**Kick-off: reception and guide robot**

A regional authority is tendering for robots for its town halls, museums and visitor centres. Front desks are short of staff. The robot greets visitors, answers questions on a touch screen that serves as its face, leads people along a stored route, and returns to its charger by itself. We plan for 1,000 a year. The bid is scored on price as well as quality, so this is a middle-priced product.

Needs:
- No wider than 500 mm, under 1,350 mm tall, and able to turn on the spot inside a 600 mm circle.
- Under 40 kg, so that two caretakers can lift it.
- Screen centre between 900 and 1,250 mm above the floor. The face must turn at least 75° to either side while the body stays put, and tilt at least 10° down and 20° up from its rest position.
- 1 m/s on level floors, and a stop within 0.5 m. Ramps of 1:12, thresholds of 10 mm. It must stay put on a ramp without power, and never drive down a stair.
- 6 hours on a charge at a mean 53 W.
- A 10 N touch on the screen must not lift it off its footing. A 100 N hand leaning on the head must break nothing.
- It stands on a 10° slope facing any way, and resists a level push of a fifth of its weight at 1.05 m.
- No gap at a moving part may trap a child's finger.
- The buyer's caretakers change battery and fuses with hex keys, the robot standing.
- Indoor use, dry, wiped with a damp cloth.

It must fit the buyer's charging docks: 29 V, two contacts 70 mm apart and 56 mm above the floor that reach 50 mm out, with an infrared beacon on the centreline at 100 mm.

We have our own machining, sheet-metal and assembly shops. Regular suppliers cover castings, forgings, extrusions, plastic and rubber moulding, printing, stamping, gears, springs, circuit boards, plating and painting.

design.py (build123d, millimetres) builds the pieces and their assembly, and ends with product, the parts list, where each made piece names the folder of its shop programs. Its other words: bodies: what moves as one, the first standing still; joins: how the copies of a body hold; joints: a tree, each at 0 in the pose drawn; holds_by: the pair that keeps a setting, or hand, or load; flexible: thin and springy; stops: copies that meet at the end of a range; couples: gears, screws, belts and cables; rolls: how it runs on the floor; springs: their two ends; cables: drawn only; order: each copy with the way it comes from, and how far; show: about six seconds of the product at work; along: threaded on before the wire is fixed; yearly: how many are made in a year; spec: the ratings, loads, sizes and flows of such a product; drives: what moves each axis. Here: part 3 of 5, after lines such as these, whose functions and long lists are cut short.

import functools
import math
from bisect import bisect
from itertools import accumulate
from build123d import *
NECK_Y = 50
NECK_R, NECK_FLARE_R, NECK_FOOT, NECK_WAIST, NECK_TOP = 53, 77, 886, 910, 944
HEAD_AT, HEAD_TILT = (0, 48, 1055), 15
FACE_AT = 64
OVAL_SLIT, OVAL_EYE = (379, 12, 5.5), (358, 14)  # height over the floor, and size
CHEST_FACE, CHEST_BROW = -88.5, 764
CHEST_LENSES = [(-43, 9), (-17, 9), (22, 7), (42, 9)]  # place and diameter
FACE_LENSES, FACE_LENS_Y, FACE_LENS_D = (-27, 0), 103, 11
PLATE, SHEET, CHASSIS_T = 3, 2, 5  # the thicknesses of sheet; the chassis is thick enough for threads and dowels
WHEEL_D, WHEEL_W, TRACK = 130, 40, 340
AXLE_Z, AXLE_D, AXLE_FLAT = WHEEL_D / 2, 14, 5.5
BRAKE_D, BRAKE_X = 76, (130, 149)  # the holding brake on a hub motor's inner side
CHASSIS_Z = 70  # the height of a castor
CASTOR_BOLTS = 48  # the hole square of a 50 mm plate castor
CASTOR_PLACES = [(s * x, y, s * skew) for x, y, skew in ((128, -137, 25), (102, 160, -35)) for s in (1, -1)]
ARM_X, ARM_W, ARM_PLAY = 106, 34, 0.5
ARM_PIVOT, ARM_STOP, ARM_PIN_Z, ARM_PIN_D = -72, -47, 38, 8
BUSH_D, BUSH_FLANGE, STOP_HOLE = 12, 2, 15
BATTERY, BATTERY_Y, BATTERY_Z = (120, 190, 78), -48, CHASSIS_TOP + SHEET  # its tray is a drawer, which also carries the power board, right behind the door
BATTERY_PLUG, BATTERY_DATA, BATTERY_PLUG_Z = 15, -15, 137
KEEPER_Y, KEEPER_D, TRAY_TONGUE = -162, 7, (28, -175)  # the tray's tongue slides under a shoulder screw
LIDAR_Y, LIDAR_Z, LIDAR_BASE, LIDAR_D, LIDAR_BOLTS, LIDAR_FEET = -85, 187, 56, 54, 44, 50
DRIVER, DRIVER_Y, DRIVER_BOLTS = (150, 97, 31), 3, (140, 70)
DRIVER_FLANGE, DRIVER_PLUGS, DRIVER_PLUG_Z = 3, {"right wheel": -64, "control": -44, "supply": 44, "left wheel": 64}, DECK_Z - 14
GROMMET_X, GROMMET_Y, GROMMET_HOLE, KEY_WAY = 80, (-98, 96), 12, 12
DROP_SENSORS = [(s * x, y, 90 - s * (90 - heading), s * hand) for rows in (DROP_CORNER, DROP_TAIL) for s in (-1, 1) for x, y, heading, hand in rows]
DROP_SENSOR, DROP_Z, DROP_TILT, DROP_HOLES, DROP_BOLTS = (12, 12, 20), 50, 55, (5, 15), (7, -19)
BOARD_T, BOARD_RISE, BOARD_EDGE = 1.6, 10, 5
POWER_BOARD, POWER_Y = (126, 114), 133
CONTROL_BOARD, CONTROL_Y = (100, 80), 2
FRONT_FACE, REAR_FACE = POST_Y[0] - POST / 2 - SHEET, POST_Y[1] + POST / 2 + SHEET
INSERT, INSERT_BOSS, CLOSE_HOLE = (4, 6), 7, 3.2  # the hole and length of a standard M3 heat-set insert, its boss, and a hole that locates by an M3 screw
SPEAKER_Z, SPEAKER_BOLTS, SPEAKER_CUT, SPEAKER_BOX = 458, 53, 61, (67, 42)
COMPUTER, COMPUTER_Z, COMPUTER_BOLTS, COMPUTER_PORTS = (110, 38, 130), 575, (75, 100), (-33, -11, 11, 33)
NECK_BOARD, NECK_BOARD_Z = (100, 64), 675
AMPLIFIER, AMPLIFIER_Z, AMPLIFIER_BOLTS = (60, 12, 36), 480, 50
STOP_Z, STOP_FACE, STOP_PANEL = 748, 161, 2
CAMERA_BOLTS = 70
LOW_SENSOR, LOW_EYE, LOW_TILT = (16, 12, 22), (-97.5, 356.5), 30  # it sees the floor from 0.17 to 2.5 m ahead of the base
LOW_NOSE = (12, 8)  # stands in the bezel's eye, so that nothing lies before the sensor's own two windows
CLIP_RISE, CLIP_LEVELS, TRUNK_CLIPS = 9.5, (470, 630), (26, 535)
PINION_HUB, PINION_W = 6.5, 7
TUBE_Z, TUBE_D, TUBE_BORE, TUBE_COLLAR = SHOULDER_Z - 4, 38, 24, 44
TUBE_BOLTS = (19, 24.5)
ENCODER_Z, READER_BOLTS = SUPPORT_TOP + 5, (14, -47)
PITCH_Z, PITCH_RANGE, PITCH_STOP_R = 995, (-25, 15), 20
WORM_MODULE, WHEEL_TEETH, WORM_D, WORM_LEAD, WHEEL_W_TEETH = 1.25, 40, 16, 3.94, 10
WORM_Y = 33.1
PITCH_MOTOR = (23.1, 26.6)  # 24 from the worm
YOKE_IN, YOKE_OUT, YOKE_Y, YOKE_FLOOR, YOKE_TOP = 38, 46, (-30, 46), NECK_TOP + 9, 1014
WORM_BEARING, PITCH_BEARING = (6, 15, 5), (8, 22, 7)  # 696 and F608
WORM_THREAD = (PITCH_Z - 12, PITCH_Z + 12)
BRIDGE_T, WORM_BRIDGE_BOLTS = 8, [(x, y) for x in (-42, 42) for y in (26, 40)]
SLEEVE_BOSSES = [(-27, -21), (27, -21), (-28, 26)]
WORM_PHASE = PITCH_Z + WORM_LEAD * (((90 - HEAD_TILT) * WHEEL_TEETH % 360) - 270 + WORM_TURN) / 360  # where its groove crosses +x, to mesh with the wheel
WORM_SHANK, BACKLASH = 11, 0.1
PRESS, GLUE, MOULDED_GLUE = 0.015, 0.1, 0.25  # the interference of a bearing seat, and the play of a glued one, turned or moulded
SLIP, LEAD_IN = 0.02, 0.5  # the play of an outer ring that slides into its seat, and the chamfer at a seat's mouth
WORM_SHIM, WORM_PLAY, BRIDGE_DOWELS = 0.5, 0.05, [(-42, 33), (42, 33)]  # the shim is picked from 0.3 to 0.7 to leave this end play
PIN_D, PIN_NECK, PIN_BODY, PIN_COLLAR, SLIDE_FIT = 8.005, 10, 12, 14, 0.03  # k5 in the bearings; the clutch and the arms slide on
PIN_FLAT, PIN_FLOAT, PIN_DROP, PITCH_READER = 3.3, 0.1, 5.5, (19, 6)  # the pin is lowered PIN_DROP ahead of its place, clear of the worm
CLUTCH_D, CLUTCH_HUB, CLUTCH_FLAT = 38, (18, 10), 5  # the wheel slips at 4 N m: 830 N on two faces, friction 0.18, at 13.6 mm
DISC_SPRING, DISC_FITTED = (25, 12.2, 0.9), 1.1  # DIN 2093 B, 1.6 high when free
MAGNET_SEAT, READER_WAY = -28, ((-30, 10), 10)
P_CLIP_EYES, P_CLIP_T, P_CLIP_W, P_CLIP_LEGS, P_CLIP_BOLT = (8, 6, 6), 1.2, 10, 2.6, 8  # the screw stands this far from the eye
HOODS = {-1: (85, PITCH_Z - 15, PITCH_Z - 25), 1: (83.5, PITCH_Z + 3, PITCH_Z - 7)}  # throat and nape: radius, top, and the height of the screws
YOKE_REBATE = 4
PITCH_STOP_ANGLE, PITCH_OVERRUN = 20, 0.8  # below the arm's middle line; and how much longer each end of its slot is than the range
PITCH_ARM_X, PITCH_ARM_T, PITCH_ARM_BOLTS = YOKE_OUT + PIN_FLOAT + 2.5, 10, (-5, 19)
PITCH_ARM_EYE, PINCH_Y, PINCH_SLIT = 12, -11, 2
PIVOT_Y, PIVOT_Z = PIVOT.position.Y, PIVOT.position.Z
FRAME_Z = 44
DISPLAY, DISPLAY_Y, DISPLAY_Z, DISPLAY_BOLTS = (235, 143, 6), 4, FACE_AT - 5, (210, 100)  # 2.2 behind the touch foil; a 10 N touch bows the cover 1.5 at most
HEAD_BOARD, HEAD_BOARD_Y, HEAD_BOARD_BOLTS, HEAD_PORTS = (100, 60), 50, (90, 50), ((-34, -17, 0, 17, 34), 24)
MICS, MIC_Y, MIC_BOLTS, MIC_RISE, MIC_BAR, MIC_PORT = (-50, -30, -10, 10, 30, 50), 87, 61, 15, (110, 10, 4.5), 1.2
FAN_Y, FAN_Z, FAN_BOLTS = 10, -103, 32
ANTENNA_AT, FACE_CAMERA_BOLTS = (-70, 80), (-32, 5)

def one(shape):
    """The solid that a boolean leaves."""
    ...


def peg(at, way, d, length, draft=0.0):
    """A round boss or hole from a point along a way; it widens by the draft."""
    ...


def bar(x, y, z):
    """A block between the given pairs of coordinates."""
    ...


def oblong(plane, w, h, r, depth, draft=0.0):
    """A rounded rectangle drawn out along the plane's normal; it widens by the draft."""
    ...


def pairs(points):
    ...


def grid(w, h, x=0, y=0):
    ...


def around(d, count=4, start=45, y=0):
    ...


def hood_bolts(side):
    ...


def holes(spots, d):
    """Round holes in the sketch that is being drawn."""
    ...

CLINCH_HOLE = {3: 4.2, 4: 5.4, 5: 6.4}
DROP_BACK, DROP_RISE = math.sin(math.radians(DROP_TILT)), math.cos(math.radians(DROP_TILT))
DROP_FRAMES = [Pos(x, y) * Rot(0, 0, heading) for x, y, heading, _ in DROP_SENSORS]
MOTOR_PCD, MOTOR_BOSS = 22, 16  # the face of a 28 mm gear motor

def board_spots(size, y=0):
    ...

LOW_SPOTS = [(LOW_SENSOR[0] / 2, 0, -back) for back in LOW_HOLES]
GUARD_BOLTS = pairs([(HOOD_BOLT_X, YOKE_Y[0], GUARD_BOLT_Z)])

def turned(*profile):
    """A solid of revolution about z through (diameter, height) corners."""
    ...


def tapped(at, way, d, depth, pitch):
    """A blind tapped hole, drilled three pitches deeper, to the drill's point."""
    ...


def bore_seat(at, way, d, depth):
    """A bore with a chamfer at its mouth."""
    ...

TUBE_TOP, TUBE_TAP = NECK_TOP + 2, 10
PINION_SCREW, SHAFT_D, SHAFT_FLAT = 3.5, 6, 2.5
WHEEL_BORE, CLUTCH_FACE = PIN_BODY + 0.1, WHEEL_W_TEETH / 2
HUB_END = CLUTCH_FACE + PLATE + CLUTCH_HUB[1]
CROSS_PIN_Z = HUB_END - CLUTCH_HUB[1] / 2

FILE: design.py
def make_clutch_plate():
    with BuildPart() as washer:
        with BuildSketch():
            Circle(CLUTCH_D / 2)
            holes([(0, 0)], PIN_BODY + 0.2)
            with Locations((CLUTCH_FLAT + 0.1, 0)):
                Rectangle(3, PIN_BODY, align=(Align.MIN, Align.CENTER))  # keys it to the pin's flat
        extrude(amount=PLATE)
    return washer.part


WORM_FOOT, WORM_SEAT, WORM_TOP = YOKE_FLOOR - WORM_BEARING[2], YOKE_FLOOR + PINION_HUB + PINION_W, YOKE_TOP + WORM_BEARING[2]
WORM_TIP, WORM_ROOT = WORM_D + 2 * WORM_MODULE, WORM_D - 2.5 * WORM_MODULE
WORM_GAP = WORM_LEAD / 2 + BACKLASH - 2.5 * WORM_MODULE * math.tan(math.radians(20))  # the groove's width at its root
WORM_JOURNAL, WORM_NECK = SHAFT_D + 0.005, YOKE_TOP - WORM_PLAY - WORM_SHIM  # k5

WORM_PROFILE = [(SHAFT_D - 0.8, WORM_FOOT), (WORM_JOURNAL, WORM_FOOT + 0.4), (WORM_JOURNAL, WORM_SEAT), (WORM_SHANK, WORM_SEAT), (WORM_SHANK, WORM_THREAD[0]), (WORM_TIP, WORM_THREAD[0]), (WORM_TIP, WORM_THREAD[1]), (8.5, WORM_THREAD[1]), (8.5, WORM_NECK), (WORM_JOURNAL, WORM_NECK), (WORM_JOURNAL, WORM_TOP - 0.4), (SHAFT_D - 0.8, WORM_TOP)]


def make_worm():
    r, out = WORM_ROOT / 2, WORM_TIP / 2 + 0.3
    flank = WORM_GAP / 2 + (out - r) * math.tan(math.radians(20))
    section = Face(Wire.make_polygon([(r, 0, -WORM_GAP / 2), (out, 0, -flank), (out, 0, flank), (r, 0, WORM_GAP / 2)]))
    groove = Solid.sweep(section, Edge.make_helix(WORM_LEAD, WORM_LEAD, r), is_frenet=True)
    with BuildPart() as worm:
        add(turned((0, WORM_FOOT), *WORM_PROFILE, (0, WORM_TOP)))
        for turn in range(-4, 5):
            add(groove.moved(Pos(0, 0, WORM_PHASE + turn * WORM_LEAD)), mode=Mode.SUBTRACT, clean=False)
        add(bar((SHAFT_FLAT, 5), (-5, 5), (YOKE_FLOOR + 0.5, YOKE_FLOOR + PINION_HUB)), mode=Mode.SUBTRACT, clean=False)  # for the pinion's set screw
    return worm.part


PIN_END = PITCH_ARM_X + PITCH_ARM_T
PIN_SHOULDER = YOKE_OUT + PIN_FLOAT + 1.5 - PITCH_BEARING[2]
PIN_FLATS = [s * (PIN_END - PITCH_ARM_T / 2) for s in (-1, 1)]
PIN_JOURNAL = [(PIN_D - 1, PIN_END), (PIN_D, PIN_END - 0.5), (PIN_D, PIN_SHOULDER), (PIN_NECK - 0.6, PIN_SHOULDER), (PIN_NECK, PIN_SHOULDER - 0.3)]
PIN_RIGHT = [*PIN_JOURNAL, (PIN_NECK, YOKE_IN - 4), (PIN_COLLAR, YOKE_IN - 4), (PIN_COLLAR, HUB_END)]
PIN_LEFT = [*[(d, -z) for d, z in PIN_JOURNAL], (PIN_NECK, MAGNET_SEAT), (PIN_BODY - 1.2, MAGNET_SEAT), (PIN_BODY, MAGNET_SEAT + 0.6), (PIN_BODY, HUB_END)]
PIN_THREAD, PIN_KEY = (MAGNET_SEAT, -CLUTCH_FACE - 1.5), (MAGNET_SEAT, 1 - CLUTCH_FACE)  # M12 x 1


def make_pitch_pin():
    centre = [(0, PIN_END - 1.7), (2, PIN_END)]  # to be ground on
    with BuildPart() as pin:
        add(turned(*centre, *PIN_RIGHT, *reversed(PIN_LEFT), *[(d, -z) for d, z in reversed(centre)]))
        add([bar((PIN_FLAT, PIN_D), (-PIN_D, PIN_D), (z - 3, z + 3)) for z in PIN_FLATS] + [bar((CLUTCH_FLAT, PIN_BODY), (-PIN_BODY, PIN_BODY), PIN_KEY)], mode=Mode.SUBTRACT)
        add(peg((-PIN_BODY, 0, CROSS_PIN_Z), (1, 0, 0), SPRING_PIN_D, 2 * PIN_BODY), mode=Mode.SUBTRACT)
    return pin.part


ARM_REACH = FRAME_Z - PIVOT_Z
ARM_DOWEL = (-PITCH_STOP_R * math.sin(math.radians(PITCH_STOP_ANGLE)), PITCH_STOP_R * math.cos(math.radians(PITCH_STOP_ANGLE)))
ARM_EDGE = [(-PITCH_ARM_EYE, PINCH_Y - 8), (PITCH_ARM_EYE, PINCH_Y - 8), (PITCH_ARM_EYE, 14), (PITCH_ARM_BOLTS[1] + 6, ARM_REACH - 18), (PITCH_ARM_BOLTS[1] + 6, ARM_REACH), (-PITCH_ARM_EYE, ARM_REACH)]


def arm_side():
    with BuildSketch(mode=Mode.PRIVATE) as side:
        Polygon(*ARM_EDGE, align=None)
        fillet([v for v in side.vertices() if 0 < v.Y < ARM_REACH - 1], 8)
        fillet([v for v in side.vertices() if v.Y < 0], 3)
    return side.face()


def make_pitch_arm():
    """A set screw clocks it on the pin's flat, and a screw across the slit clamps it."""
    side, mid = arm_side(), PITCH_ARM_T / 2
    with BuildPart() as arm:
        with BuildSketch():
            add(side)
            holes([ARM_DOWEL], 3.98)
            Rectangle(PINCH_SLIT, ARM_REACH, align=(Align.CENTER, Align.MAX), mode=Mode.SUBTRACT)
        extrude(amount=PITCH_ARM_T)
        add([bore_seat((0, 0, mid - way * mid), (0, 0, way), PITCH_BEARING[0] + SLIDE_FIT, mid) for way in (-1, 1)], mode=Mode.SUBTRACT)
        add([tapped((x, ARM_REACH, mid), (0, -1, 0), 4, 10, 0.7) for x in PITCH_ARM_BOLTS], mode=Mode.SUBTRACT)
        add([peg((0, y, mid), (way, 0, 0), d, PITCH_ARM_EYE + 1) for y, way, d in ((0, 1, 5), (PINCH_Y, 1, 4.5), (PINCH_Y, -1, 4))], mode=Mode.SUBTRACT)
    return arm.part


PITCH_SEAT, WORM_BEARING_SEAT = PITCH_BEARING[1] + SLIP, (WORM_BEARING[1] + SLIP / 2, WORM_BEARING[2])
MOTOR_FACE = NECK_TOP + 5
MOTOR_SPOTS = [(PITCH_MOTOR[0] + x, PITCH_MOTOR[1] + y) for x, y in around(MOTOR_PCD)]
READER_HOLES = [(PITCH_READER[0], PITCH_Z + s * PITCH_READER[1]) for s in (-1, 1)]
STOP_SLOT = (180 + PITCH_STOP_ANGLE - HEAD_TILT + PITCH_RANGE[0] - PITCH_OVERRUN, PITCH_RANGE[1] - PITCH_RANGE[0] + 2 * PITCH_OVERRUN, 4.5)  # start, sweep and width
DOWEL_D, DOWEL_DEEP = 3, 6


def make_pitch_yoke():
    with BuildPart() as yoke:
        add(bar((-YOKE_OUT, YOKE_OUT), YOKE_Y, (NECK_TOP, YOKE_TOP)))
        add(bar((-YOKE_IN, YOKE_IN), YOKE_Y, (YOKE_FLOOR, YOKE_TOP)), mode=Mode.SUBTRACT)
        add([bore_seat((s * YOKE_OUT, 0, PITCH_Z), (-s, 0, 0), PITCH_SEAT, YOKE_OUT - YOKE_IN) for s in (-1, 1)], mode=Mode.SUBTRACT)
        with BuildSketch(Plane.YZ):
            with Locations((0, PITCH_Z)):
                Rectangle(2 * PIN_DROP, YOKE_TOP - PITCH_Z, align=(Align.MAX, Align.MIN))  # the pin is lowered through here, with its wheel on
            with BuildLine(mode=Mode.PRIVATE) as sweep:
                CenterArc((0, PITCH_Z), PITCH_STOP_R, *STOP_SLOT[:2])
            SlotArc(sweep.edge(), STOP_SLOT[2])
        extrude(amount=YOKE_OUT, both=True, mode=Mode.SUBTRACT)
        add([peg((-YOKE_OUT, y, z), (1, 0, 0), 3.4, 10) for y, z in READER_HOLES], mode=Mode.SUBTRACT)
        with BuildSketch(Plane.XY.offset(NECK_TOP)):
            for spots, d in ((grid(*TUBE_BOLTS) + MOTOR_SPOTS + SLEEVE_BOSSES, 3.4), ([PITCH_MOTOR], MOTOR_BOSS + 0.1), ([(0, WORM_Y)], 11), ([READER_WAY[0]], READER_WAY[1])):
                with Locations(*spots):
                    Circle(d / 2)
        extrude(amount=YOKE_FLOOR - NECK_TOP, mode=Mode.SUBTRACT)
        add([bore_seat((0, 0, NECK_TOP), (0, 0, 1), TUBE_D + 0.05, TUBE_TOP - NECK_TOP), peg((*PITCH_MOTOR, NECK_TOP), (0, 0, 1), 29, MOTOR_FACE - NECK_TOP)], mode=Mode.SUBTRACT)
        add(bore_seat((0, WORM_Y, YOKE_FLOOR), (0, 0, -1), *WORM_BEARING_SEAT), mode=Mode.SUBTRACT)
        add([tapped((x, y, YOKE_TOP), (0, 0, -1), 3, 9, 0.5) for x, y in WORM_BRIDGE_BOLTS], mode=Mode.SUBTRACT)
        add([turned((0, 0), (DOWEL_D - 0.02, 0), (DOWEL_D - 0.02, -DOWEL_DEEP), (2.8, -DOWEL_DEEP), (2.8, -DOWEL_DEEP - 1), (0, -DOWEL_DEEP - 1.8)).moved(Pos(x, y, YOKE_TOP)) for x, y in BRIDGE_DOWELS], mode=Mode.SUBTRACT)
        add([tapped(at, (0, -side, 0), 3, 8, 0.5) for side in HOODS for at in hood_bolts(side)] + [tapped(at, (0, 1, 0), 3, 5, 0.5) for at in GUARD_BOLTS], mode=Mode.SUBTRACT)
        add(bar((-YOKE_OUT, YOKE_OUT), (YOKE_Y[1] - YOKE_REBATE, YOKE_Y[1]), (NECK_TOP, NECK_TOP + YOKE_REBATE)), mode=Mode.SUBTRACT)  # clears the hood
    return yoke.part


BRIDGE_SIZE = (2 * YOKE_OUT, 23)


def make_worm_bridge():
    with BuildPart() as bridge:
        with BuildSketch(Plane.XY.offset(YOKE_TOP)):
            with Locations((0, WORM_Y)):
                RectangleRounded(*BRIDGE_SIZE, 2)
            holes(WORM_BRIDGE_BOLTS, 3.4)
            holes(BRIDGE_DOWELS, DOWEL_D + SLIP)
            holes([(0, WORM_Y)], 11)
        extrude(amount=BRIDGE_T)
        add(bore_seat((0, WORM_Y, YOKE_TOP), (0, 0, 1), *WORM_BEARING_SEAT), mode=Mode.SUBTRACT)
    return bridge.part


def bare_board(size):
    with BuildPart() as board:
        with BuildSketch():
            RectangleRounded(*size, 3)
            holes(board_spots(size), 3.2)
        extrude(amount=BOARD_T)
    return board.part


def make_power_board():
    return bare_board(POWER_BOARD)


def make_control_board():
    return bare_board(CONTROL_BOARD)


def make_neck_board():
    return bare_board(NECK_BOARD)


# ---------------------------------------------------------------- standard parts
def hexagon(af, z0, z1):
    return Solid.extrude(Face(Wire.make_polygon([(x, y, z0) for x, y in around(af / math.cos(math.pi / 6), 6, 0)])), (0, 0, z1 - z0))


@functools.cache
def cap_screw(d, length):  # ISO 4762
    head, key = {3: (5.5, 2.5), 4: (7, 3), 5: (8.5, 4), 6: (10, 5)}[d]
    return turned((0, -length), (0.78 * d, -length), (d, 0.11 * d - length), (d, 0), (head, 0), (head, 0.9 * d), (0.9 * head, d), (0, d)).cut(hexagon(key, 0.45 * d, d))


@functools.cache
def button_screw(d, length):  # ISO 7380
    head, key = {3: (5.7, 2), 4: (7.6, 2.5), 5: (9.5, 3)}[d]
    return turned((0, -length), (0.78 * d, -length), (d, 0.12 * d - length), (d, 0), (head, 0), (head, 0.08 * d), (0.9 * head, 0.22 * d), (0.5 * head, 0.55 * d), (0, 0.55 * d)).cut(hexagon(key, 0.2 * d, d))


@functools.cache
def set_screw(d, length):  # ISO 4026
    return turned((0, -length), (0.77 * d, -length), (d, 0.12 * d - length), (d, 0), (0, 0)).cut(hexagon(d / 2, -d / 2, 0))


@functools.cache
def tapping_screw(length):  # 2.9 mm, pan head
    return turned((0, -length), (0.6, -length), (2.9, 2.3 - length), (2.9, 0), (5.5, 0), (5.5, 1.4), (3.6, 2.4), (0, 2.4)).cut(bar((-1.4, 1.4), (-0.4, 0.4), (1.1, 3)), bar((-0.4, 0.4), (-1.4, 1.4), (1.1, 3)))


def nut(d, af, height):
    return hexagon(af, 0, height).cut(peg((0, 0, 0), (0, 0, 1), d, height))


@functools.cache
def clinch_nut(d):
    body, high = {3: (6.3, 1.5), 4: (7.9, 2), 5: (8.7, 2)}[d]
    return turned((d, -0.9), (CLINCH_HOLE[d], -0.9), (CLINCH_HOLE[d], 0), (body, 0), (body, high), (d, high))


@functools.cache
def ring(bore, outside, z0, z1):
    return turned((bore, z0), (outside, z0), (outside, z1), (bore, z1))


@functools.cache
def standoff(d, length):
    """A hexagon spacer with a 6 mm stud below and a thread above."""
    return one(hexagon({3: 5.5, 4: 7}[d], 0, length).fuse(peg((0, 0, 0), (0, 0, -1), d, 6)).cut(peg((0, 0, length), (0, 0, -1), d, min(length - 3, 10))))


def inner_ring(size):
    return ring(size[0], size[0] + 0.32 * (size[1] - size[0]), 0, size[2])


def outer_ring(size, flange=0):
    bore, d, w = size
    lip = [(d, w - 1.5), (flange, w - 1.5), (flange, w)] if flange else [(d, w - 0.3), (d - 0.6, w)]
    shield = bore + 0.32 * (d - bore) + 0.1
    return turned((shield, 0.3), (d - 0.3 * (d - bore), 0.3), (d - 0.3 * (d - bore), 0), (d - 0.6, 0), (d, 0.3), *lip, (d - 0.3 * (d - bore), w), (d - 0.3 * (d - bore), w - 0.3), (shield, w - 0.3))


def make_tray_keeper():  # DIN 923 M5 x 2.5
    return turned((0, -7), (4, -7), (5, -6.5), (5, 0), (KEEPER_D, 0), (KEEPER_D, 2.5), (13, 2.5), (13, 5.2), (0, 5.2)).cut(bar((-7, 7), (-0.6, 0.6), (3.8, 6)))


def make_e_clip():  # DIN 6799 size 6
    return ring(6, 12, 0, 0.7).cut(bar((0, 7), (-2.6, 2.6), (0, 1)))


def make_arm_bush():  # r7 outside
    return turned((ARM_PIN_D, -6), (BUSH_D + 0.03, -6), (BUSH_D + 0.03, 0), (16, 0), (16, BUSH_FLANGE), (ARM_PIN_D, BUSH_FLANGE))


def dowel(d, length):  # ISO 2338
    return turned((0, 0), (0.8 * d, 0), (d, 0.1 * d), (d, length - 0.1 * d), (0.8 * d, length), (0, length))


def make_insert():  # as set: its knurl has melted into the hole's wall
    return ring(3, INSERT[0], -INSERT[1], 0)


def make_disc_spring():  # as fitted
    outside, bore, t = DISC_SPRING
    return turned((outside, 0), (outside, t), (bore, DISC_FITTED), (bore, DISC_FITTED - t))


SHIM_D = SHAFT_D  # inside diameter, the shaft's nominal size
SHIM_OUTER = 12  # outside diameter
SHIM_T = WORM_SHIM  # thickness


def make_shim_ring():
    with BuildPart() as ring:
        with BuildSketch():
            Circle(SHIM_OUTER / 2)
            Circle(SHIM_D / 2 + 0.03, mode=Mode.SUBTRACT)  # the hole runs a little over the shaft
        extrude(amount=SHIM_T)
    return ring.part


SPRING_PIN_D = 4  # nominal diameter: that of the drilled hole
SPRING_PIN_L = 18  # length
SPRING_PIN_WALL = 0.8  # wall thickness
SPRING_PIN_CHAMFER = 0.75  # length of the tapered ends
SPRING_PIN_SLOT = 0.48  # slot width, fitted


def make_spring_pin_pin():
    with BuildPart() as pin:
        with Locations((0, 0, -SPRING_PIN_L / 2)):
            Cylinder(SPRING_PIN_D / 2, SPRING_PIN_L)
            chamfer(pin.edges().filter_by(GeomType.CIRCLE), SPRING_PIN_CHAMFER, 0.5 * SPRING_PIN_WALL)
            Cylinder(SPRING_PIN_D / 2 - SPRING_PIN_WALL, SPRING_PIN_L, mode=Mode.SUBTRACT)
        with Locations((0, -SPRING_PIN_D / 2, -SPRING_PIN_L / 2)):
            Box(SPRING_PIN_SLOT, SPRING_PIN_D, SPRING_PIN_L, mode=Mode.SUBTRACT)
    return pin.part


def make_ring_terminal():
    with BuildPart() as terminal:
        add([peg((0, 0, 0), (0, 0, 1), 8, 0.75), bar((0, 6.8), (-1.4, 1.4), (0, 0.75)), peg((6.2, 0, 1.65), (1, 0, 0), 3.3, 2), peg((7, 0, 1.65), (1, 0, 0), 4.3, 10)])
        add([peg((0, 0, 0), (0, 0, 1), 5.3, 0.75), peg((11, 0, 1.65), (1, 0, 0), 3.3, 6)], mode=Mode.SUBTRACT)
    return terminal.part


def make_cable_clip():
    with BuildPart() as clip:
        add([bar((-6, 6), (-6, 6), (0, 1.5)), bar((-1, 1), (-3, 3), (0, CLIP_RISE)), peg((0, -3, CLIP_RISE), (0, 1, 0), 8.4, 6)])
        add([peg((0, -3, CLIP_RISE), (0, 1, 0), 6, 6), bar((-0.6, 0.6), (-3, 3), (CLIP_RISE, CLIP_RISE + 5))], mode=Mode.SUBTRACT)
    return clip.part


def p_clip(d):
    """Drawn closed. It stands on z = 0, and grips leads that run along y."""
    t, end = P_CLIP_T, d / 2 + P_CLIP_BOLT + 5
    r, b = d / 2 + t / 2, 1 + t / 2  # to the middle of the band: the loop, the upper leg's bend
    eye, leg = r + t / 2, P_CLIP_LEGS - t / 2
    fall = math.asin((eye - leg - b) / (r + b))
    with BuildPart() as band:
        with BuildLine(Plane.XZ) as path:
            Line((end, t / 2), (0, t / 2))
            CenterArc((0, eye), r, -90, -270 - math.degrees(fall))
            CenterArc(((r + b) * math.cos(fall), leg + b), b, 180 - math.degrees(fall), 90 + math.degrees(fall))
            Line(((r + b) * math.cos(fall), leg), (end, leg))
        with BuildSketch(Plane(origin=(end, 0, t / 2), x_dir=(0, 1, 0), z_dir=(-1, 0, 0))):
            Rectangle(P_CLIP_W, t)
        sweep(path=path.line)
        with Locations((d / 2 + P_CLIP_BOLT, 0)):
            Cylinder(2.2, 10, mode=Mode.SUBTRACT)
        fillet(band.edges().filter_by(Axis.Z).group_by(Axis.X)[-1], 0.4 * P_CLIP_W)
    return band.part


def edge_trim(w, h, r, t):
    """A rubber channel round the edge of an opening in a sheet that lies on z = 0."""
    band = lambda by, z, high: oblong(Plane.XY.offset(z), w + 2 * by, h + 2 * by, r + by, high)
    return one(band(-0.05, -1, t + 2).fuse(band(1, -1, 1), band(1, t, 1)).cut(band(-1.5, -1, t + 2))).clean()


def make_charge_socket():
    return turned((0, -13), (6.5, -13), (6.5, -8), (8, -8), (8, 0), (10, 0), (10, 2), (5.7, 2), (5.7, -7), (2, -7), (2, 0), (0, 0))


RIM_D = 104


def make_hub_stator():
    """With its brake; the leads leave the brake's housing."""
    end, shoulder, inner, outer = (x - TRACK / 2 for x in (ARM_X - ARM_W / 2 - 2, ARM_X + ARM_W / 2, *BRAKE_X))
    with BuildPart() as stator:
        add(turned((0, end), (AXLE_D - 1, end), (AXLE_D, end + 0.5), (AXLE_D, shoulder), (20, shoulder), (20, inner), (BRAKE_D - 2, inner), (BRAKE_D, inner + 1), (BRAKE_D, outer), (AXLE_D, outer),
                   (AXLE_D, -11), (RIM_D - 15, -11), (RIM_D - 15, 11), (AXLE_D, 11), (AXLE_D, 16), (0, 16)))
        add(bar((-AXLE_D, AXLE_D), (AXLE_FLAT, AXLE_D), (end, shoulder)), mode=Mode.SUBTRACT)
    return stator.part


def make_hub_rotor():
    w, bore = WHEEL_W / 2, AXLE_D + 0.1
    return turned((bore, -w), (36, -w), (42, 2 - w), (RIM_D, 2 - w), (RIM_D, w - 2), (42, w - 2), (36, w), (0, w), (0, 16.2), (bore, 16.2), (bore, 11.2), (RIM_D - 14, 11.2), (RIM_D - 14, -11.2), (bore, -11.2))


def make_hub_tyre():
    with BuildPart() as tyre:
        add(ring(RIM_D, WHEEL_D, -WHEEL_W / 2, WHEEL_W / 2))
        fillet([e for e in tyre.edges().filter_by(GeomType.CIRCLE) if e.radius > RIM_D / 2 + 1], 9)
    return tyre.part


def unit(size, z=0.0, r=3.0):
    """A case with rounded corners that stands on z."""
    return oblong(Plane.XY.offset(z), size[0], size[1], r, size[2])


def threaded(shape, spots, d, depth):
    return one(shape.cut(*[peg((x, y, 0), (0, 0, 1), d, depth) for x, y in spots]))


def make_battery():
    end, z = BATTERY[1] / 2, BATTERY_PLUG_Z - BATTERY_Z
    with BuildPart() as battery:
        add(unit(BATTERY, r=6))
        add([bar((x - w, x + w), (end, end + 8), (z - h, z + h)) for x, w, h in ((BATTERY_PLUG, 4, 8), (BATTERY_DATA, 5, 3))])  # XT60 and data sockets
    return battery.part


def make_motor_driver():
    w, deep, high = DRIVER
    with BuildPart() as driver:
        add([threaded(unit((w, deep, DRIVER_FLANGE)), grid(*DRIVER_BOLTS), 4.5, DRIVER_FLANGE), unit((w - 22, deep, high))])
        add([bar((x - 2, x + 2), (-deep, deep), (high - 6, high)) for x in range(-56, 57, 8)], mode=Mode.SUBTRACT)  # fins
        add([bar((x - 8, x + 8), (4 - deep / 2, -8 - deep / 2), (8, 20)) for x in DRIVER_PLUGS.values()])  # keyed plugs, which face the door
    return driver.part


def make_lidar():
    with BuildPart() as lidar:
        add(threaded(unit((LIDAR_BASE, LIDAR_BASE, 24), r=5), grid(LIDAR_BOLTS, LIDAR_BOLTS), 3, 6))
        add(turned((0, 24), (LIDAR_D, 24), (LIDAR_D, 33), (LIDAR_D - 3, 34), (LIDAR_D - 5, 49), (LIDAR_D - 9, 51), (0, 51)))  # it scans 40 above its foot
    return lidar.part


def make_drop_sensor():
    """Its face lies on z = 0."""
    w = DROP_SENSOR[0]
    with BuildPart() as sensor:
        add(unit(DROP_SENSOR, -DROP_SENSOR[2], 2))
        add([peg((-w / 2, 0, -back), (1, 0, 0), 3, w) for back in DROP_HOLES] + [peg((s * 2.5, 0, 0), (0, 0, -1), 3.5, 0.5) for s in (-1, 1)], mode=Mode.SUBTRACT)
    return sensor.part


def probe(d):
    """A round sensor; its face lies on z = 0."""
    return turned((0, -13), (d - 3, -13), (d - 3, -10), (d, -10), (d, -0.4), (d - 0.8, 0), (d - 3, 0), (d - 3.4, -0.3), (0, -0.3))


def lens(x, y, z, d, length):
    return turned((0, 0), (d, 0), (d, length), (d - 2, length), (d - 3.5, length - 1), (0, length - 0.5)).moved(Pos(x, y, z))


def make_depth_camera():
    deep = FRONT_FACE - CHEST_FACE - 5
    return one(threaded(unit((110, 22, deep), r=8), pairs([(CAMERA_BOLTS / 2, 0)]), 3, 6).fuse(*[lens(x, 0, deep, d, 4.5) for x, d in CHEST_LENSES]))


def make_low_sensor():
    """Its face lies on z = 0; a light barrier parts the emitter's window from the receiver's."""
    d, length = LOW_NOSE
    with BuildPart() as sensor:
        add([unit(LOW_SENSOR, -LOW_SENSOR[2] - length, 2), peg((0, 0, 0), (0, 0, -1), d, length)])
        add([peg(at, (-1, 0, 0), 3, 6) for at in LOW_SPOTS] + [peg((s * 2, 0, 0), (0, 0, -1), 3, 0.2) for s in (-1, 1)], mode=Mode.SUBTRACT)
    return sensor.part


def make_slit_sensor():
    return oblong(Plane.XY.offset(-10), *OVAL_SLIT[1:], OVAL_SLIT[2] / 2, 10)


def make_computer():
    w, deep, high = COMPUTER
    with BuildPart() as computer:
        add(threaded(unit((w, high, deep)), grid(*COMPUTER_BOLTS), 4, 8))
        add([bar((x - 2, x + 2), (-high, high), (deep - 8, deep)) for x in range(-48, 49, 8)], mode=Mode.SUBTRACT)  # fins
        add([bar((x - 7, x + 7), (s * high / 2, s * (high / 2 - 6)), (14, 22)) for x in COMPUTER_PORTS for s in (-1, 1)], mode=Mode.SUBTRACT)  # sockets
    return computer.part


def make_amplifier():
    with BuildPart() as amplifier:
        add([unit((AMPLIFIER[0], AMPLIFIER[2], 2)), unit((40, AMPLIFIER[2], AMPLIFIER[1]), r=2)])
        add([peg((s * AMPLIFIER_BOLTS / 2, 0, 0), (0, 0, 1), 3.3, 2) for s in (-1, 1)], mode=Mode.SUBTRACT)
    return amplifier.part


def lamp(w, h):
    return one(unit((w, h, 2), r=2).fuse(*[bar((x - 2.5, x + 2.5), (y - 2.5, y + 2.5), (2, 3.5)) for x, y in grid(w / 2, h / 2)]))


def make_yaw_reader():
    with BuildPart() as reader:
        add([unit((2 * READER_BOLTS[0] + 8, 10, 3)), bar((-9, 9), (-5, -READER_BOLTS[1] - 26.4), (0, 7))])
        add([peg((s * READER_BOLTS[0], 0, 0), (0, 0, 1), 3.3, 3) for s in (-1, 1)], mode=Mode.SUBTRACT)
    return reader.part


def make_pitch_reader():
    return threaded(unit((17, 20, 12), r=2), [(0, s * PITCH_READER[1]) for s in (-1, 1)], 3, 6)


def make_display():
    low = DISPLAY_Z - FRAME_Z - SHEET
    with BuildPart() as display:
        add([unit(DISPLAY, low), unit((130, 70, 6), low - 6)])
        add([peg((x, y, 0), (0, 0, 1), 7, low) for x, y in grid(*DISPLAY_BOLTS)])
        add([peg((x, y, 0), (0, 0, 1), 3, 8) for x, y in grid(*DISPLAY_BOLTS)], mode=Mode.SUBTRACT)
    return display.part


def make_head_board():
    with BuildPart() as board:
        add([unit((*HEAD_BOARD, BOARD_T), 6), unit((36, 36, 10), 6 + BOARD_T, 1)])
        add([peg((x, y, 0), (0, 0, 1), 6, 6) for x, y in grid(*HEAD_BOARD_BOLTS)])
        add([bar((x - 7, x + 7), (y - 4, y + 4), (6 + BOARD_T, 12)) for x in HEAD_PORTS[0] for y in (-HEAD_PORTS[1], HEAD_PORTS[1])])  # sockets
        add([peg((x, y, 0), (0, 0, 1), 3, 5) for x, y in grid(*HEAD_BOARD_BOLTS)], mode=Mode.SUBTRACT)
    return board.part


def make_face_camera():
    mid = sum(FACE_LENSES) / 2
    return one(threaded(unit((48, 13, 13), r=2), [(x - mid, 0) for x in FACE_CAMERA_BOLTS], 3, 6).fuse(*[lens(x - mid, 0, 13, FACE_LENS_D, FACE_AT - FRAME_Z - SHEET - 8.5) for x in FACE_LENSES]))


def make_microphones():
    with BuildPart() as array:
        add([unit((2 * MIC_BOLTS + 8, 12, BOARD_T), r=2), unit(MIC_BAR, r=2)])
        add([peg((s * MIC_BOLTS, 0, 0), (0, 0, 1), 3.3, 2) for s in (-1, 1)] + [peg((x, 0, MIC_BAR[2]), (0, 0, -1), 1.5, 2) for x in MICS], mode=Mode.SUBTRACT)
    return array.part


def make_antenna():
    return turned((0, -6), (4, -6), (4, 0), (9, 0), (9, 14), (7, 50), (5, 52), (0, 52))


CASTOR_D = 50  # wheel diameter
CASTOR_W = 20  # tread width
CASTOR_H = CHASSIS_Z  # total height, floor to plate top
CASTOR_PL = 60  # plate length
CASTOR_PW = 60  # plate width
CASTOR_PT = 2  # plate thickness
CASTOR_HX = CASTOR_BOLTS  # bolt holes apart, along the plate's length
CASTOR_HY = CASTOR_BOLTS  # bolt holes apart, along its width
CASTOR_HOLE = 6.2  # bolt hole
CASTOR_OFF = 23  # axle behind the swivel axis
CASTOR_HUB = 25  # hub length, between the fork's legs
CASTOR_AXLE = 6  # axle bolt
CASTOR_T = 2  # fork sheet thickness
CASTOR_RACE = 40  # diameter of the swivel bearing
CASTOR_RH = 8  # height of the swivel bearing


def make_castor_plate():
    with BuildPart() as plate:
        with Locations((0, 0, -CASTOR_PT / 2)):
            Box(CASTOR_PL, CASTOR_PW, CASTOR_PT)
        fillet(plate.edges().filter_by(Axis.Z), 2.5 * CASTOR_PT)
        with GridLocations(CASTOR_HX, CASTOR_HY, 2, 2):
            Hole(CASTOR_HOLE / 2)
        with Locations((0, 0, -CASTOR_PT)):  # upper ball race
            Cone(0.36 * CASTOR_RACE, 0.46 * CASTOR_RACE, 0.45 * CASTOR_RH, rotation=(180, 0, 0), align=(Align.CENTER, Align.CENTER, Align.MIN))
        floor = CASTOR_PT + CASTOR_RH + CASTOR_T
        with Locations((0, 0, -floor / 2 - 0.2)):  # king pin, riveted under the fork
            Cylinder(CASTOR_AXLE / 2 + 1, floor + 0.4 - CASTOR_PT)
        with Locations((0, 0, -floor - 0.2)):
            Cone(0.8 * CASTOR_AXLE + 1, 0.6 * CASTOR_AXLE, 0.3 * CASTOR_AXLE, rotation=(180, 0, 0), align=(Align.CENTER, Align.CENTER, Align.MIN))
        Cylinder(0.8 * CASTOR_AXLE, CASTOR_PT, mode=Mode.SUBTRACT)  # the pin's head lies sunk in the plate
    return plate.part


def make_castor_fork():
    top, axle = -CASTOR_PT - CASTOR_RH, CASTOR_D / 2 - CASTOR_H
    with BuildPart() as fork:
        with BuildSketch(Plane.YZ):  # bent sheet: a crown and two legs
            with Locations((0, top - CASTOR_H)):
                RectangleRounded(CASTOR_HUB + 2 * CASTOR_T, 2 * CASTOR_H, 2.5 * CASTOR_T)
                RectangleRounded(CASTOR_HUB, 2 * CASTOR_H - 2 * CASTOR_T, 1.5 * CASTOR_T, mode=Mode.SUBTRACT)
        extrude(amount=2 * CASTOR_D, both=True)
        with BuildSketch(Plane.XZ):  # outline from the side
            with Locations((-CASTOR_OFF, axle)):
                Circle(1.3 * CASTOR_AXLE)
            with Locations((0, top - CASTOR_RH / 2)):
                Rectangle(CASTOR_RACE, CASTOR_RH)
            make_hull()
        extrude(amount=CASTOR_D, both=True, mode=Mode.INTERSECT)
        with Locations((0, 0, top)):  # lower ball race
            Cone(CASTOR_RACE / 2, 0.46 * CASTOR_RACE, 0.5 * CASTOR_RH, align=(Align.CENTER, Align.CENTER, Align.MIN))
        with Locations((0, 0, top)):
            Cylinder(CASTOR_AXLE / 2 + 1.1, 3 * CASTOR_RH, mode=Mode.SUBTRACT)
        with Locations(Location((-CASTOR_OFF, 0, axle), (90, 0, 0))):
            Cylinder(CASTOR_AXLE / 2, CASTOR_HUB + 2 * CASTOR_T + 1.6 * CASTOR_AXLE)
        for side in (-1, 1):  # bolt head and nut
            with BuildSketch(Plane((-CASTOR_OFF, side * (CASTOR_HUB / 2 + CASTOR_T), axle), (1, 0, 0), (0, side, 0))):
                RegularPolygon(0.8 * CASTOR_AXLE, 6, major_radius=False)
            extrude(amount=0.65 * CASTOR_AXLE)
    return fork.part


def make_castor_wheel():
    with BuildPart() as wheel:
        with Locations(Location((-CASTOR_OFF, 0, CASTOR_D / 2 - CASTOR_H), (90, 0, 0))):
            Cylinder(CASTOR_D / 2, CASTOR_W)
        fillet(wheel.edges().filter_by(GeomType.CIRCLE), 0.16 * CASTOR_W)
        for side in (-1, 1):
            with Locations(Location((-CASTOR_OFF, side * CASTOR_W / 2, CASTOR_D / 2 - CASTOR_H), (90, 0, 0))):
                Cylinder(0.38 * CASTOR_D, 0.06 * CASTOR_W, mode=Mode.SUBTRACT)  # the rim lies in from the tread
                Cylinder(0.33 * CASTOR_D, 0.6 * CASTOR_W, mode=Mode.SUBTRACT)
        with Locations(Location((-CASTOR_OFF, 0, CASTOR_D / 2 - CASTOR_H), (90, 0, 0))):
            Cylinder(0.9 * CASTOR_AXLE + 2, CASTOR_HUB - 0.4)
            Cylinder(CASTOR_AXLE / 2 + 0.1, 2 * CASTOR_HUB, mode=Mode.SUBTRACT)
    return wheel.part


STOP_D = 22  # threaded body in the hole
STOP_COLLAR = 29.5  # collar diameter
STOP_COLLAR_H = 11  # collar height
STOP_HEAD = 40  # mushroom head diameter
STOP_HEAD_H = 19  # head height
STOP_RISE = 39  # head's top above the panel, without a key
STOP_TRAVEL = 5  # travel to the latch
STOP_KEY_D = 0  # lock barrel in the head, 0 for twist release
STOP_MAX_PANEL = 5  # thickest panel
STOP_NUT = 29  # fixing ring diameter
STOP_NUT_H = 6  # fixing ring height
STOP_DEEP = 47  # depth behind the panel's front, without solder tabs
STOP_BLOCK_W = 10  # width of one contact block
STOP_BLOCK_L = 38  # length of the contact blocks
STOP_BLOCKS = 2  # contact blocks side by side
STOP_SCREW = 5.5  # head of a terminal screw, turned from behind (0: solder tabs)
STOP_TERM_W = 0  # solder tab's width (0: screw terminals)
STOP_TERM_T = 0  # solder tab's thickness
STOP_TERM_L = 0  # solder tab's length


def make_stop_body():
    with BuildPart() as body:
        Cylinder(STOP_COLLAR / 2, STOP_COLLAR_H, align=(Align.CENTER, Align.CENTER, Align.MIN))
        fillet(body.edges().group_by(Axis.Z)[-1], 1.2)
        Cylinder(STOP_D / 2, STOP_MAX_PANEL + STOP_NUT_H + 2, rotation=(180, 0, 0), align=(Align.CENTER, Align.CENTER, Align.MIN))
        with Locations((0, 0, STOP_COLLAR_H)):
            Cylinder(0.41 * STOP_D + 0.15, 2 * STOP_TRAVEL + 2, mode=Mode.SUBTRACT)  # the head's stem slides here
    return body.part


def make_stop_head():
    with BuildPart() as head:
        with Locations((0, 0, STOP_RISE - STOP_HEAD_H / 2)):
            Cylinder(STOP_HEAD / 2, STOP_HEAD_H)
        fillet(head.edges().group_by(Axis.Z)[-1], 0.5 * STOP_HEAD_H)
        fillet(head.edges().group_by(Axis.Z)[0], 1.5)
        with Locations((0, 0, STOP_COLLAR_H - 0.8)):
            Cylinder(0.41 * STOP_D, STOP_RISE - STOP_COLLAR_H - 2, align=(Align.CENTER, Align.CENTER, Align.MIN))
        if STOP_KEY_D:
            with Locations((0, 0, STOP_RISE - 1)):
                Cylinder(STOP_KEY_D / 2, 5, align=(Align.CENTER, Align.CENTER, Align.MIN))
            with Locations((0, 0, STOP_RISE + 4)):
                Box(2, 0.55 * STOP_KEY_D, 6, mode=Mode.SUBTRACT)  # keyway
        else:
            with BuildSketch(Plane.XY.offset(STOP_RISE)):  # arrows that show the way to turn
                for a in (0, 120, 240):
                    SlotArc(CenterArc((0, 0), 0.19 * STOP_HEAD, a, 60), 0.035 * STOP_HEAD)
                    with Locations(Location((0.19 * STOP_HEAD * math.cos(math.radians(a)), 0.19 * STOP_HEAD * math.sin(math.radians(a)), 0), (0, 0, a + 30))):
                        RegularPolygon(0.07 * STOP_HEAD, 3)
            extrude(amount=-0.7, mode=Mode.SUBTRACT)
    return head.part

def make_stop_nut():
    with BuildPart() as nut:
        with Locations((0, 0, -STOP_PANEL - STOP_NUT_H / 2)):
            Cylinder(STOP_NUT / 2, STOP_NUT_H)
            with PolarLocations(STOP_NUT / 2, 12):
                Cylinder(0.05 * STOP_NUT, STOP_NUT_H, mode=Mode.SUBTRACT)
            Cylinder(STOP_D / 2, STOP_NUT_H, mode=Mode.SUBTRACT)
    return nut.part


def make_stop_contacts():
    top = -STOP_MAX_PANEL - STOP_NUT_H - 2
    with BuildPart() as contacts:
        with Locations((0, 0, top - 3)):
            Box(STOP_COLLAR, STOP_COLLAR, 6)  # coupling on the body's end
        fillet(contacts.edges().filter_by(Axis.Z), 2)
        with Locations((0, 0, (top - 6 - STOP_DEEP) / 2)):
            with GridLocations(STOP_BLOCK_W, 0, STOP_BLOCKS, 1):
                Box(STOP_BLOCK_W - 0.3, STOP_BLOCK_L, STOP_DEEP + top - 6)
        if STOP_SCREW:
            with GridLocations(STOP_BLOCK_W, STOP_BLOCK_L, STOP_BLOCKS, 2):
                with Locations((0, 0, 8 - STOP_DEEP)):
                    Box(4.5, 12, 4.5, mode=Mode.SUBTRACT)  # the wire goes in at the block's end
            with GridLocations(STOP_BLOCK_W, STOP_BLOCK_L - 10, STOP_BLOCKS, 2):
                with Locations((0, 0, -STOP_DEEP)):
                    Cylinder(STOP_SCREW / 2 + 0.5, 6, mode=Mode.SUBTRACT)
                with Locations((0, 0, 2.2 - STOP_DEEP)):
                    Cylinder(STOP_SCREW / 2, 2.4)  # terminal screw, sunk
                with Locations((0, 0, 1 - STOP_DEEP)):
                    Box(STOP_SCREW, 1, 1.6, mode=Mode.SUBTRACT)
        else:
            with Locations((0, 0, -STOP_DEEP - STOP_TERM_L / 2)):
                with GridLocations(STOP_BLOCK_W, STOP_BLOCK_L - 1.6 * STOP_TERM_W, STOP_BLOCKS, 2):
                    Box(STOP_TERM_W, STOP_TERM_T, STOP_TERM_L)
    return contacts.part


SPEAKER_W = 66  # frame's width, both ways
SPEAKER_DEEP = 33  # depth behind the flange
SPEAKER_PITCH = SPEAKER_BOLTS  # between the screw holes, both ways
SPEAKER_HOLE = 3.6  # screw hole
SPEAKER_TRAY = 19  # basket depth
SPEAKER_MAG = 45  # magnet diameter
SPEAKER_MAG_T = 8  # magnet thickness
SPEAKER_MAG_ID = 22  # magnet's hole
SPEAKER_PLATE = 3  # thickness of each steel plate at the magnet


def make_speaker_frame():
    a, b = SPEAKER_CUT / 2 - 1.5, min(SPEAKER_MAG / 2 + 3, SPEAKER_CUT / 2 - 2)
    with BuildPart() as frame:
        with BuildSketch(Plane.XZ):  # 0.8 mm sheet, pressed to a bowl
            with BuildLine():
                Polyline((0, -SPEAKER_TRAY), (b, -SPEAKER_TRAY), (a + 0.9, 0), (a + 0.9, 0.8), (a, 0.8), (b - 0.9, -SPEAKER_TRAY + 0.8), (0, -SPEAKER_TRAY + 0.8), close=True)
            make_face()
        revolve(axis=Axis.Z)
        with PolarLocations((a + b) / 2, 4):
            with Locations((0, 0, -SPEAKER_TRAY * 0.48)):
                Box(12, SPEAKER_CUT * 0.42, SPEAKER_TRAY * 0.5, mode=Mode.SUBTRACT)  # windows behind the cone
        with BuildSketch():
            with BuildSketch(mode=Mode.PRIVATE) as rounds:
                Circle(SPEAKER_W / 2)
                with GridLocations(SPEAKER_PITCH, SPEAKER_PITCH, 2, 2):
                    Circle(SPEAKER_HOLE)
            make_hull(rounds.sketch.edges())
            Circle(a, mode=Mode.SUBTRACT)
            with GridLocations(SPEAKER_PITCH, SPEAKER_PITCH, 2, 2):
                Circle(SPEAKER_HOLE / 2, mode=Mode.SUBTRACT)
        extrude(amount=0.8)
        with Locations((0, 0, -SPEAKER_TRAY), (0, 0, -SPEAKER_TRAY - SPEAKER_PLATE - SPEAKER_MAG_T)):
            Cylinder(SPEAKER_MAG / 2 - 1, SPEAKER_PLATE, align=(Align.CENTER, Align.CENTER, Align.MAX))
        with Locations((0, 0, -SPEAKER_TRAY)):
            Cylinder(SPEAKER_MAG_ID / 2 - 2, SPEAKER_DEEP - SPEAKER_TRAY, align=(Align.CENTER, Align.CENTER, Align.MAX))  # the pole
    return frame.part


def make_speaker_magnet():
    with BuildPart() as magnet:
        with Locations((0, 0, -SPEAKER_TRAY - SPEAKER_PLATE)):
            Cylinder(SPEAKER_MAG / 2, SPEAKER_MAG_T, align=(Align.CENTER, Align.CENTER, Align.MAX))
            Cylinder(SPEAKER_MAG_ID / 2, SPEAKER_MAG_T, align=(Align.CENTER, Align.CENTER, Align.MAX), mode=Mode.SUBTRACT)
        chamfer(magnet.edges().filter_by(GeomType.CIRCLE), 0.5)
    return magnet.part


def make_speaker_cone():
    a, c, low, roll = SPEAKER_CUT / 2 - 1.5, SPEAKER_MAG_ID / 2 - 1.4, -SPEAKER_TRAY + 2.5, 0.08 * SPEAKER_W
    with BuildPart() as cone:
        with BuildSketch(Plane.XZ):  # edge, half-round roll, cone and dust cap: one curve drawn twice, 0.4 mm apart
            with BuildLine():
                for z in (0.8, 1.2):
                    Line((a + 1.5, z), (a - 0.5, z))
                    ThreePointArc((a - 0.5, z), (a - 0.5 - roll / 2, z + 0.35 * roll), (a - 0.5 - roll, z))
                    Line((a - 0.5 - roll, z), (c, low + z))
                    ThreePointArc((c, low + z), (c / 2, low + z + 0.26 * c), (0, low + z + 0.35 * c))
                Line((a + 1.5, 0.8), (a + 1.5, 1.2))
                Line((0, low + 0.35 * c + 0.8), (0, low + 0.35 * c + 1.2))
            make_face()
        revolve(axis=Axis.Z)
        with BuildSketch(Plane.XY.offset(0.8)):  # the card ring that holds the edge down
            Circle(SPEAKER_W / 2 - 0.5)
            Circle(a + 0.5, mode=Mode.SUBTRACT)
            with GridLocations(SPEAKER_PITCH, SPEAKER_PITCH, 2, 2):
                Circle(SPEAKER_HOLE, mode=Mode.SUBTRACT)
        extrude(amount=1.2)
    return cone.part


def make_speaker_terminals():
    inner = SPEAKER_MAG / 2 - 0.9
    long = min(SPEAKER_CUT / 2 - 0.8, SPEAKER_MAG / 2 + 8) - inner  # so that the tags pass the cut-out
    with BuildPart() as terminals:
        with Locations((0, -inner, -SPEAKER_TRAY)):
            Box(10, 2.8, 1, align=(Align.CENTER, Align.MAX, Align.MAX))  # fibre board under the bowl's floor
        with Locations((-3, -inner, -SPEAKER_TRAY - 1), (3, -inner, -SPEAKER_TRAY - 1)):
            Box(2.4, long, 0.5, align=(Align.CENTER, Align.MAX, Align.MAX))
    return terminals.part


FAN_S = 40  # side of the square frame
FAN_T = 10  # depth of the frame
FAN_P = FAN_BOLTS  # pitch of the four screw holes
FAN_HOLE = 3.5  # screw hole
FAN_FL = 5  # thickness of each of the two flanges
FAN_BORE = 37.4  # air duct's inner diameter
FAN_HUB = 21  # rotor hub's diameter
FAN_BLADES = 7  # blades
FAN_ARMS = 3  # struts that hold the motor
FAN_ARM = 2  # depth of the struts
FAN_WIRE = 1.2  # lead's outer diameter


def make_fan_frame():
    with BuildPart() as frame:
        with BuildSketch(Plane.XY, Plane.XY.offset(FAN_T - FAN_FL)):
            RectangleRounded(FAN_S, FAN_S, (FAN_S - FAN_P) * 0.42)
        extrude(amount=FAN_FL)
        with Locations((0, 0, FAN_T / 2)):
            Cylinder(FAN_S / 2 - 0.2, FAN_T)
            Cylinder(FAN_BORE / 2, FAN_T, mode=Mode.SUBTRACT)
        with Locations((0, 0, FAN_ARM / 2)):
            Cylinder(FAN_HUB / 2, FAN_ARM)  # motor's base, with the circuit board inside
        reach = (FAN_BORE + 1 - FAN_HUB) / 2 + 1
        for k in range(FAN_ARMS):
            with Locations(Location((0, 0, 0), (0, 0, 360 / FAN_ARMS * k - 90)) * Location((FAN_HUB / 2 - 1 + reach / 2, 0, FAN_ARM / 2))):
                Box(reach, 2 * FAN_WIRE + 1.4, FAN_ARM)
        with Locations(*[(x, y, FAN_T / 2) for x in (-FAN_P / 2, FAN_P / 2) for y in (-FAN_P / 2, FAN_P / 2)]):
            Cylinder(FAN_HOLE / 2, FAN_T, mode=Mode.SUBTRACT)
        with Locations((0, -FAN_HUB / 2 + 1 - FAN_S / 2, FAN_WIRE / 2)):
            Box(2 * FAN_WIRE + 0.1, FAN_S, FAN_WIRE + 0.1, mode=Mode.SUBTRACT)  # the leads' channel, out through the flange
    return frame.part


def make_fan_rotor():
    low, high = FAN_ARM + 0.4, FAN_T - 0.5
    tall, tip = high - low - 0.8, FAN_BORE / 2 - 0.012 * FAN_S - 0.1
    with BuildPart() as blade:
        for r, lean in ((FAN_HUB / 2 - 0.6, 48), (tip + 2, 28)):
            c, s = math.cos(math.radians(lean)), math.sin(math.radians(lean))
            half = tall / s / 2 * 0.94
            with BuildSketch(Plane((r, 0, (low + high) / 2), (0, c, s), (1, 0, 0))):
                with BuildLine():
                    ThreePointArc((-half, 0), (0, half * 0.14 + 0.5 + FAN_S / 150), (half, 0))
                    ThreePointArc((half, 0), (0, half * 0.14), (-half, 0))
                make_face()
        loft()
        with Locations((0, 0, (low + high) / 2)):
            Cylinder(tip, high - low, mode=Mode.INTERSECT)
    with BuildPart() as rotor:
        with Locations((0, 0, (low + high) / 2)):
            Cylinder(FAN_HUB / 2, high - low)
        fillet(rotor.edges().group_by(Axis.Z)[-1], FAN_HUB * 0.04)
        for k in range(FAN_BLADES):
            add(blade.part.rotate(Axis.Z, 360 / FAN_BLADES * k))
    return rotor.part


def flanged_bush(d, t):
    return turned((d - 2, -t), (d - GLUE, -t), (d - GLUE, 0), (d + 4, 0), (d + 4, 1), (d - 2, 1))


def cable_bush(t):
    with BuildPart() as bush:
        d = GROMMET_HOLE - 0.1
        add(turned((9.5, -8), (d - 0.6, -8), (d + 1, -t - 0.6), (d + 1, -t - 0.05), (d, -t - 0.05), (d, 0), (15, 0), (15, 1.6), (9.5, 1.6)))
        add([bar((-8, 8), (-0.8, 0.8), (-8, -0.5)), bar((-0.8, 0.8), (-8, 8), (-8, -0.5))], mode=Mode.SUBTRACT)  # four fingers spring in
    return bush.part


SWITCH_L = 21  # rim length, in front of the panel
SWITCH_W = 15  # rim width
SWITCH_RIM = 2  # rim thickness
SWITCH_CUT_L = 19.2  # cut-out length
SWITCH_CUT_W = 13  # cut-out width
SWITCH_PANEL_MIN = 0.8  # thinnest panel
SWITCH_PANEL_MAX = 2.5  # thickest panel
SWITCH_DEPTH = 12.5  # body depth behind the panel's front, without the tabs
SWITCH_TILT = 10  # tilt of the rocker to either side
SWITCH_TAB_W = 4.8  # width of the push-on tabs
SWITCH_TAB_L = 7.5  # length of the tabs
SWITCH_TABS = [[0, 0], [7, 0]]  # tabs' places, x and y


def make_switch_housing():
    with BuildPart() as housing:
        with Locations((0, 0, SWITCH_RIM / 2)):
            Box(SWITCH_L, SWITCH_W, SWITCH_RIM)
        fillet(housing.edges().filter_by(Axis.Z), 1)
        chamfer(housing.faces().sort_by(Axis.Z)[-1].edges(), 0.5)
        with Locations((0, 0, -SWITCH_DEPTH / 2)):
            Box(SWITCH_CUT_L - 0.3, SWITCH_CUT_W - 0.3, SWITCH_DEPTH)
        with BuildSketch(Plane.XZ):  # snap wedges at both ends; their slopes take every panel thickness
            end = SWITCH_CUT_L / 2 - 0.2
            Polygon((end, -SWITCH_PANEL_MIN), (end + 0.75, -SWITCH_PANEL_MAX - 0.4), (end, -SWITCH_DEPTH * 0.65), align=None)
            mirror(about=Plane.YZ)
        extrude(amount=SWITCH_CUT_W * 0.22, both=True)
        with Locations((0, 0, -2.5 - SWITCH_L / 10)):  # well for the rocker
            Box(SWITCH_CUT_L - 2.3, SWITCH_CUT_W - 1.7, SWITCH_L, align=(Align.CENTER, Align.CENTER, Align.MIN), mode=Mode.SUBTRACT)
        with Locations(Location((0, 0, SWITCH_RIM / 2), (90, 0, 0))):
            Cylinder(0.65, SWITCH_CUT_W - 0.8, mode=Mode.SUBTRACT)  # the rocker's pivots snap in here
        with Locations(*[(x, y, -SWITCH_DEPTH - SWITCH_TAB_L / 2) for x, y in SWITCH_TABS]):
            Box(0.8, SWITCH_TAB_W, SWITCH_TAB_L)
        with Locations(*[Location((x, y, -SWITCH_DEPTH - SWITCH_TAB_L * 0.6), (0, 90, 0)) for x, y in SWITCH_TABS]):
            Cylinder(SWITCH_TAB_W / 7, 2, mode=Mode.SUBTRACT)
    return housing.part


def make_switch_rocker():
    r, slope = SWITCH_CUT_L / 2 - 1.3, math.tan(math.radians(SWITCH_TILT))
    top = SWITCH_RIM / 2 + 0.3  # height of the V's bottom above the pivot
    with BuildPart() as level:
        with BuildSketch(Plane.XZ):
            Circle(r)
            Polygon((0, top), (r, top + r * slope), (r, -2), (-r, -2), (-r, top + r * slope), align=None, mode=Mode.INTERSECT)
        extrude(amount=SWITCH_CUT_W / 2 - 1, both=True)
        with Locations(Location((0, 0, 0), (90, 0, 0))):
            Cylinder(0.6, SWITCH_CUT_W - 0.9)
        with BuildSketch(Plane(Location((0.55 * r, 0, top + 0.55 * r * slope), (0, -SWITCH_TILT, 0)))):
            Rectangle(r * 0.4, 0.6)  # I: on
        extrude(amount=-0.2, mode=Mode.SUBTRACT)
        with BuildSketch(Plane(Location((-0.55 * r, 0, top + 0.55 * r * slope), (0, SWITCH_TILT, 0)))):
            Circle(r * 0.2)  # O: off
            Circle(r * 0.2 - 0.5, mode=Mode.SUBTRACT)
        extrude(amount=-0.2, mode=Mode.SUBTRACT)
    with BuildPart() as rocker:
        with Locations(Location((0, 0, SWITCH_RIM / 2), (0, -SWITCH_TILT, 0))):
            add(level.part)
    return rocker.part


YAW_GEARBOX, PITCH_GEARBOX = 33, 27  # their lengths
MOTOR_D = 28  # gearbox diameter
MOTOR_CAN_D = 27.7  # motor diameter
MOTOR_CAN = 38  # motor length behind it
MOTOR_FLAT = 5.5  # shaft thickness at the flat
MOTOR_CUT = 12  # length of the flat
MOTOR_E = 16  # shaft length from the front face
MOTOR_BH = 2  # centring boss height
MOTOR_N = 4  # tapped holes
MOTOR_MS = 3  # thread of the holes
MOTOR_DEEP = 5  # depth of the holes


def motor_gearbox(gear):
    with BuildPart() as box:
        with Locations((0, 0, -gear / 2)):
            Cylinder(MOTOR_D / 2, gear)
        chamfer(box.edges(), 0.4)
        with BuildSketch(Plane.XY.offset(-MOTOR_DEEP - 1), Plane.XY.offset(2 - gear)):
            Circle(MOTOR_D / 2)
            Circle(MOTOR_D / 2 - 0.4, mode=Mode.SUBTRACT)
        extrude(amount=0.5, mode=Mode.SUBTRACT)  # joints of front cover, ring gear and motor flange
        with Locations((0, 0, MOTOR_BH / 2)):
            Cylinder(MOTOR_BOSS / 2, MOTOR_BH)
        with PolarLocations(MOTOR_PCD / 2, MOTOR_N, 45):
            Cylinder(MOTOR_MS / 2, 2 * MOTOR_DEEP, mode=Mode.SUBTRACT)
        Cylinder(SHAFT_D / 2 + 0.1, 2 * MOTOR_DEEP, mode=Mode.SUBTRACT)
    return box.part


def motor_can(gear):
    end = -gear - MOTOR_CAN
    with BuildPart() as motor:
        with Locations((0, 0, end + MOTOR_CAN / 2)):
            Cylinder(MOTOR_CAN_D / 2, MOTOR_CAN)
        fillet(motor.edges().group_by(Axis.Z)[0], MOTOR_CAN_D * 0.03)
        with Locations((0, 0, end + MOTOR_CAN * 0.45)):
            Cylinder(MOTOR_CAN_D / 2 + 0.08, MOTOR_CAN * 0.6)  # flux ring rolled round the can
        with Locations((0, 0, end - 1)):
            Cylinder(MOTOR_CAN_D * 0.16, 2)  # rear bearing
        with Locations((MOTOR_CAN_D * 0.33, 0, end - 2.5), (-MOTOR_CAN_D * 0.33, 0, end - 2.5)):
            Box(0.5, MOTOR_CAN_D * 0.09, 7)  # terminals
    return motor.part


def make_motor_shaft():
    with BuildPart() as shaft:
        with Locations((0, 0, (MOTOR_E - MOTOR_DEEP) / 2)):
            Cylinder(SHAFT_D / 2, MOTOR_E + MOTOR_DEEP)
        chamfer(shaft.edges().group_by(Axis.Z)[-1], 0.4)
        with Locations((MOTOR_FLAT, 0, MOTOR_E - MOTOR_CUT / 2)):
            Box(SHAFT_D, SHAFT_D, MOTOR_CUT, mode=Mode.SUBTRACT)  # the flat
    return shaft.part


# ---------------------------------------------------------------- where the copies stand
UP, DOWN, FRONT, REAR, RIGHT, LEFT = (0, 0, 1), (0, 0, -1), (0, -1, 0), (0, 1, 0), (1, 0, 0), (-1, 0, 0)


def stand(at, way=UP, across=None):
    """A place whose z points along the way."""
    return Plane(at, x_dir=across or (REAR if way[0] else RIGHT), z_dir=way).location


def level(spots, z, way=UP):
    return [stand((x, y, z), way) for x, y in spots]


def upright(spots, y, way):
    return [stand((x, y, z), way) for x, z in spots]


def fixings(points, way, shift=0.0):
    return [stand(Vector(p) + Vector(way) * shift, way) for p in pairs(points)]


def within(frames, places):
    return [f * p for f in (frames if isinstance(frames, list) else [frames]) for p in places]


def copies(piece, places):
    return [place * piece for place in places]


HERE = Pos(0, 0, 0)
NECK = Pos(0, NECK_Y, 0)
WHEELS = [stand((s * TRACK / 2, 0, AXLE_Z), (s, 0, 0), (0, s, 0)) for s in (1, -1)]
CASTORS = [Pos(x, y, CHASSIS_Z) * Rot(0, 0, -90) for x, y, _ in CASTOR_PLACES]
DROPS = within(DROP_FRAMES, [stand((0, 0, DROP_Z), (DROP_BACK, 0, -DROP_RISE))])
DROP_SCREWS = [place * stand((-row[3] * (DROP_SENSOR[0] / 2 + SHEET), 0, -back), (-row[3], 0, 0)) for place, row in zip(DROPS, DROP_SENSORS) for back in DROP_HOLES]
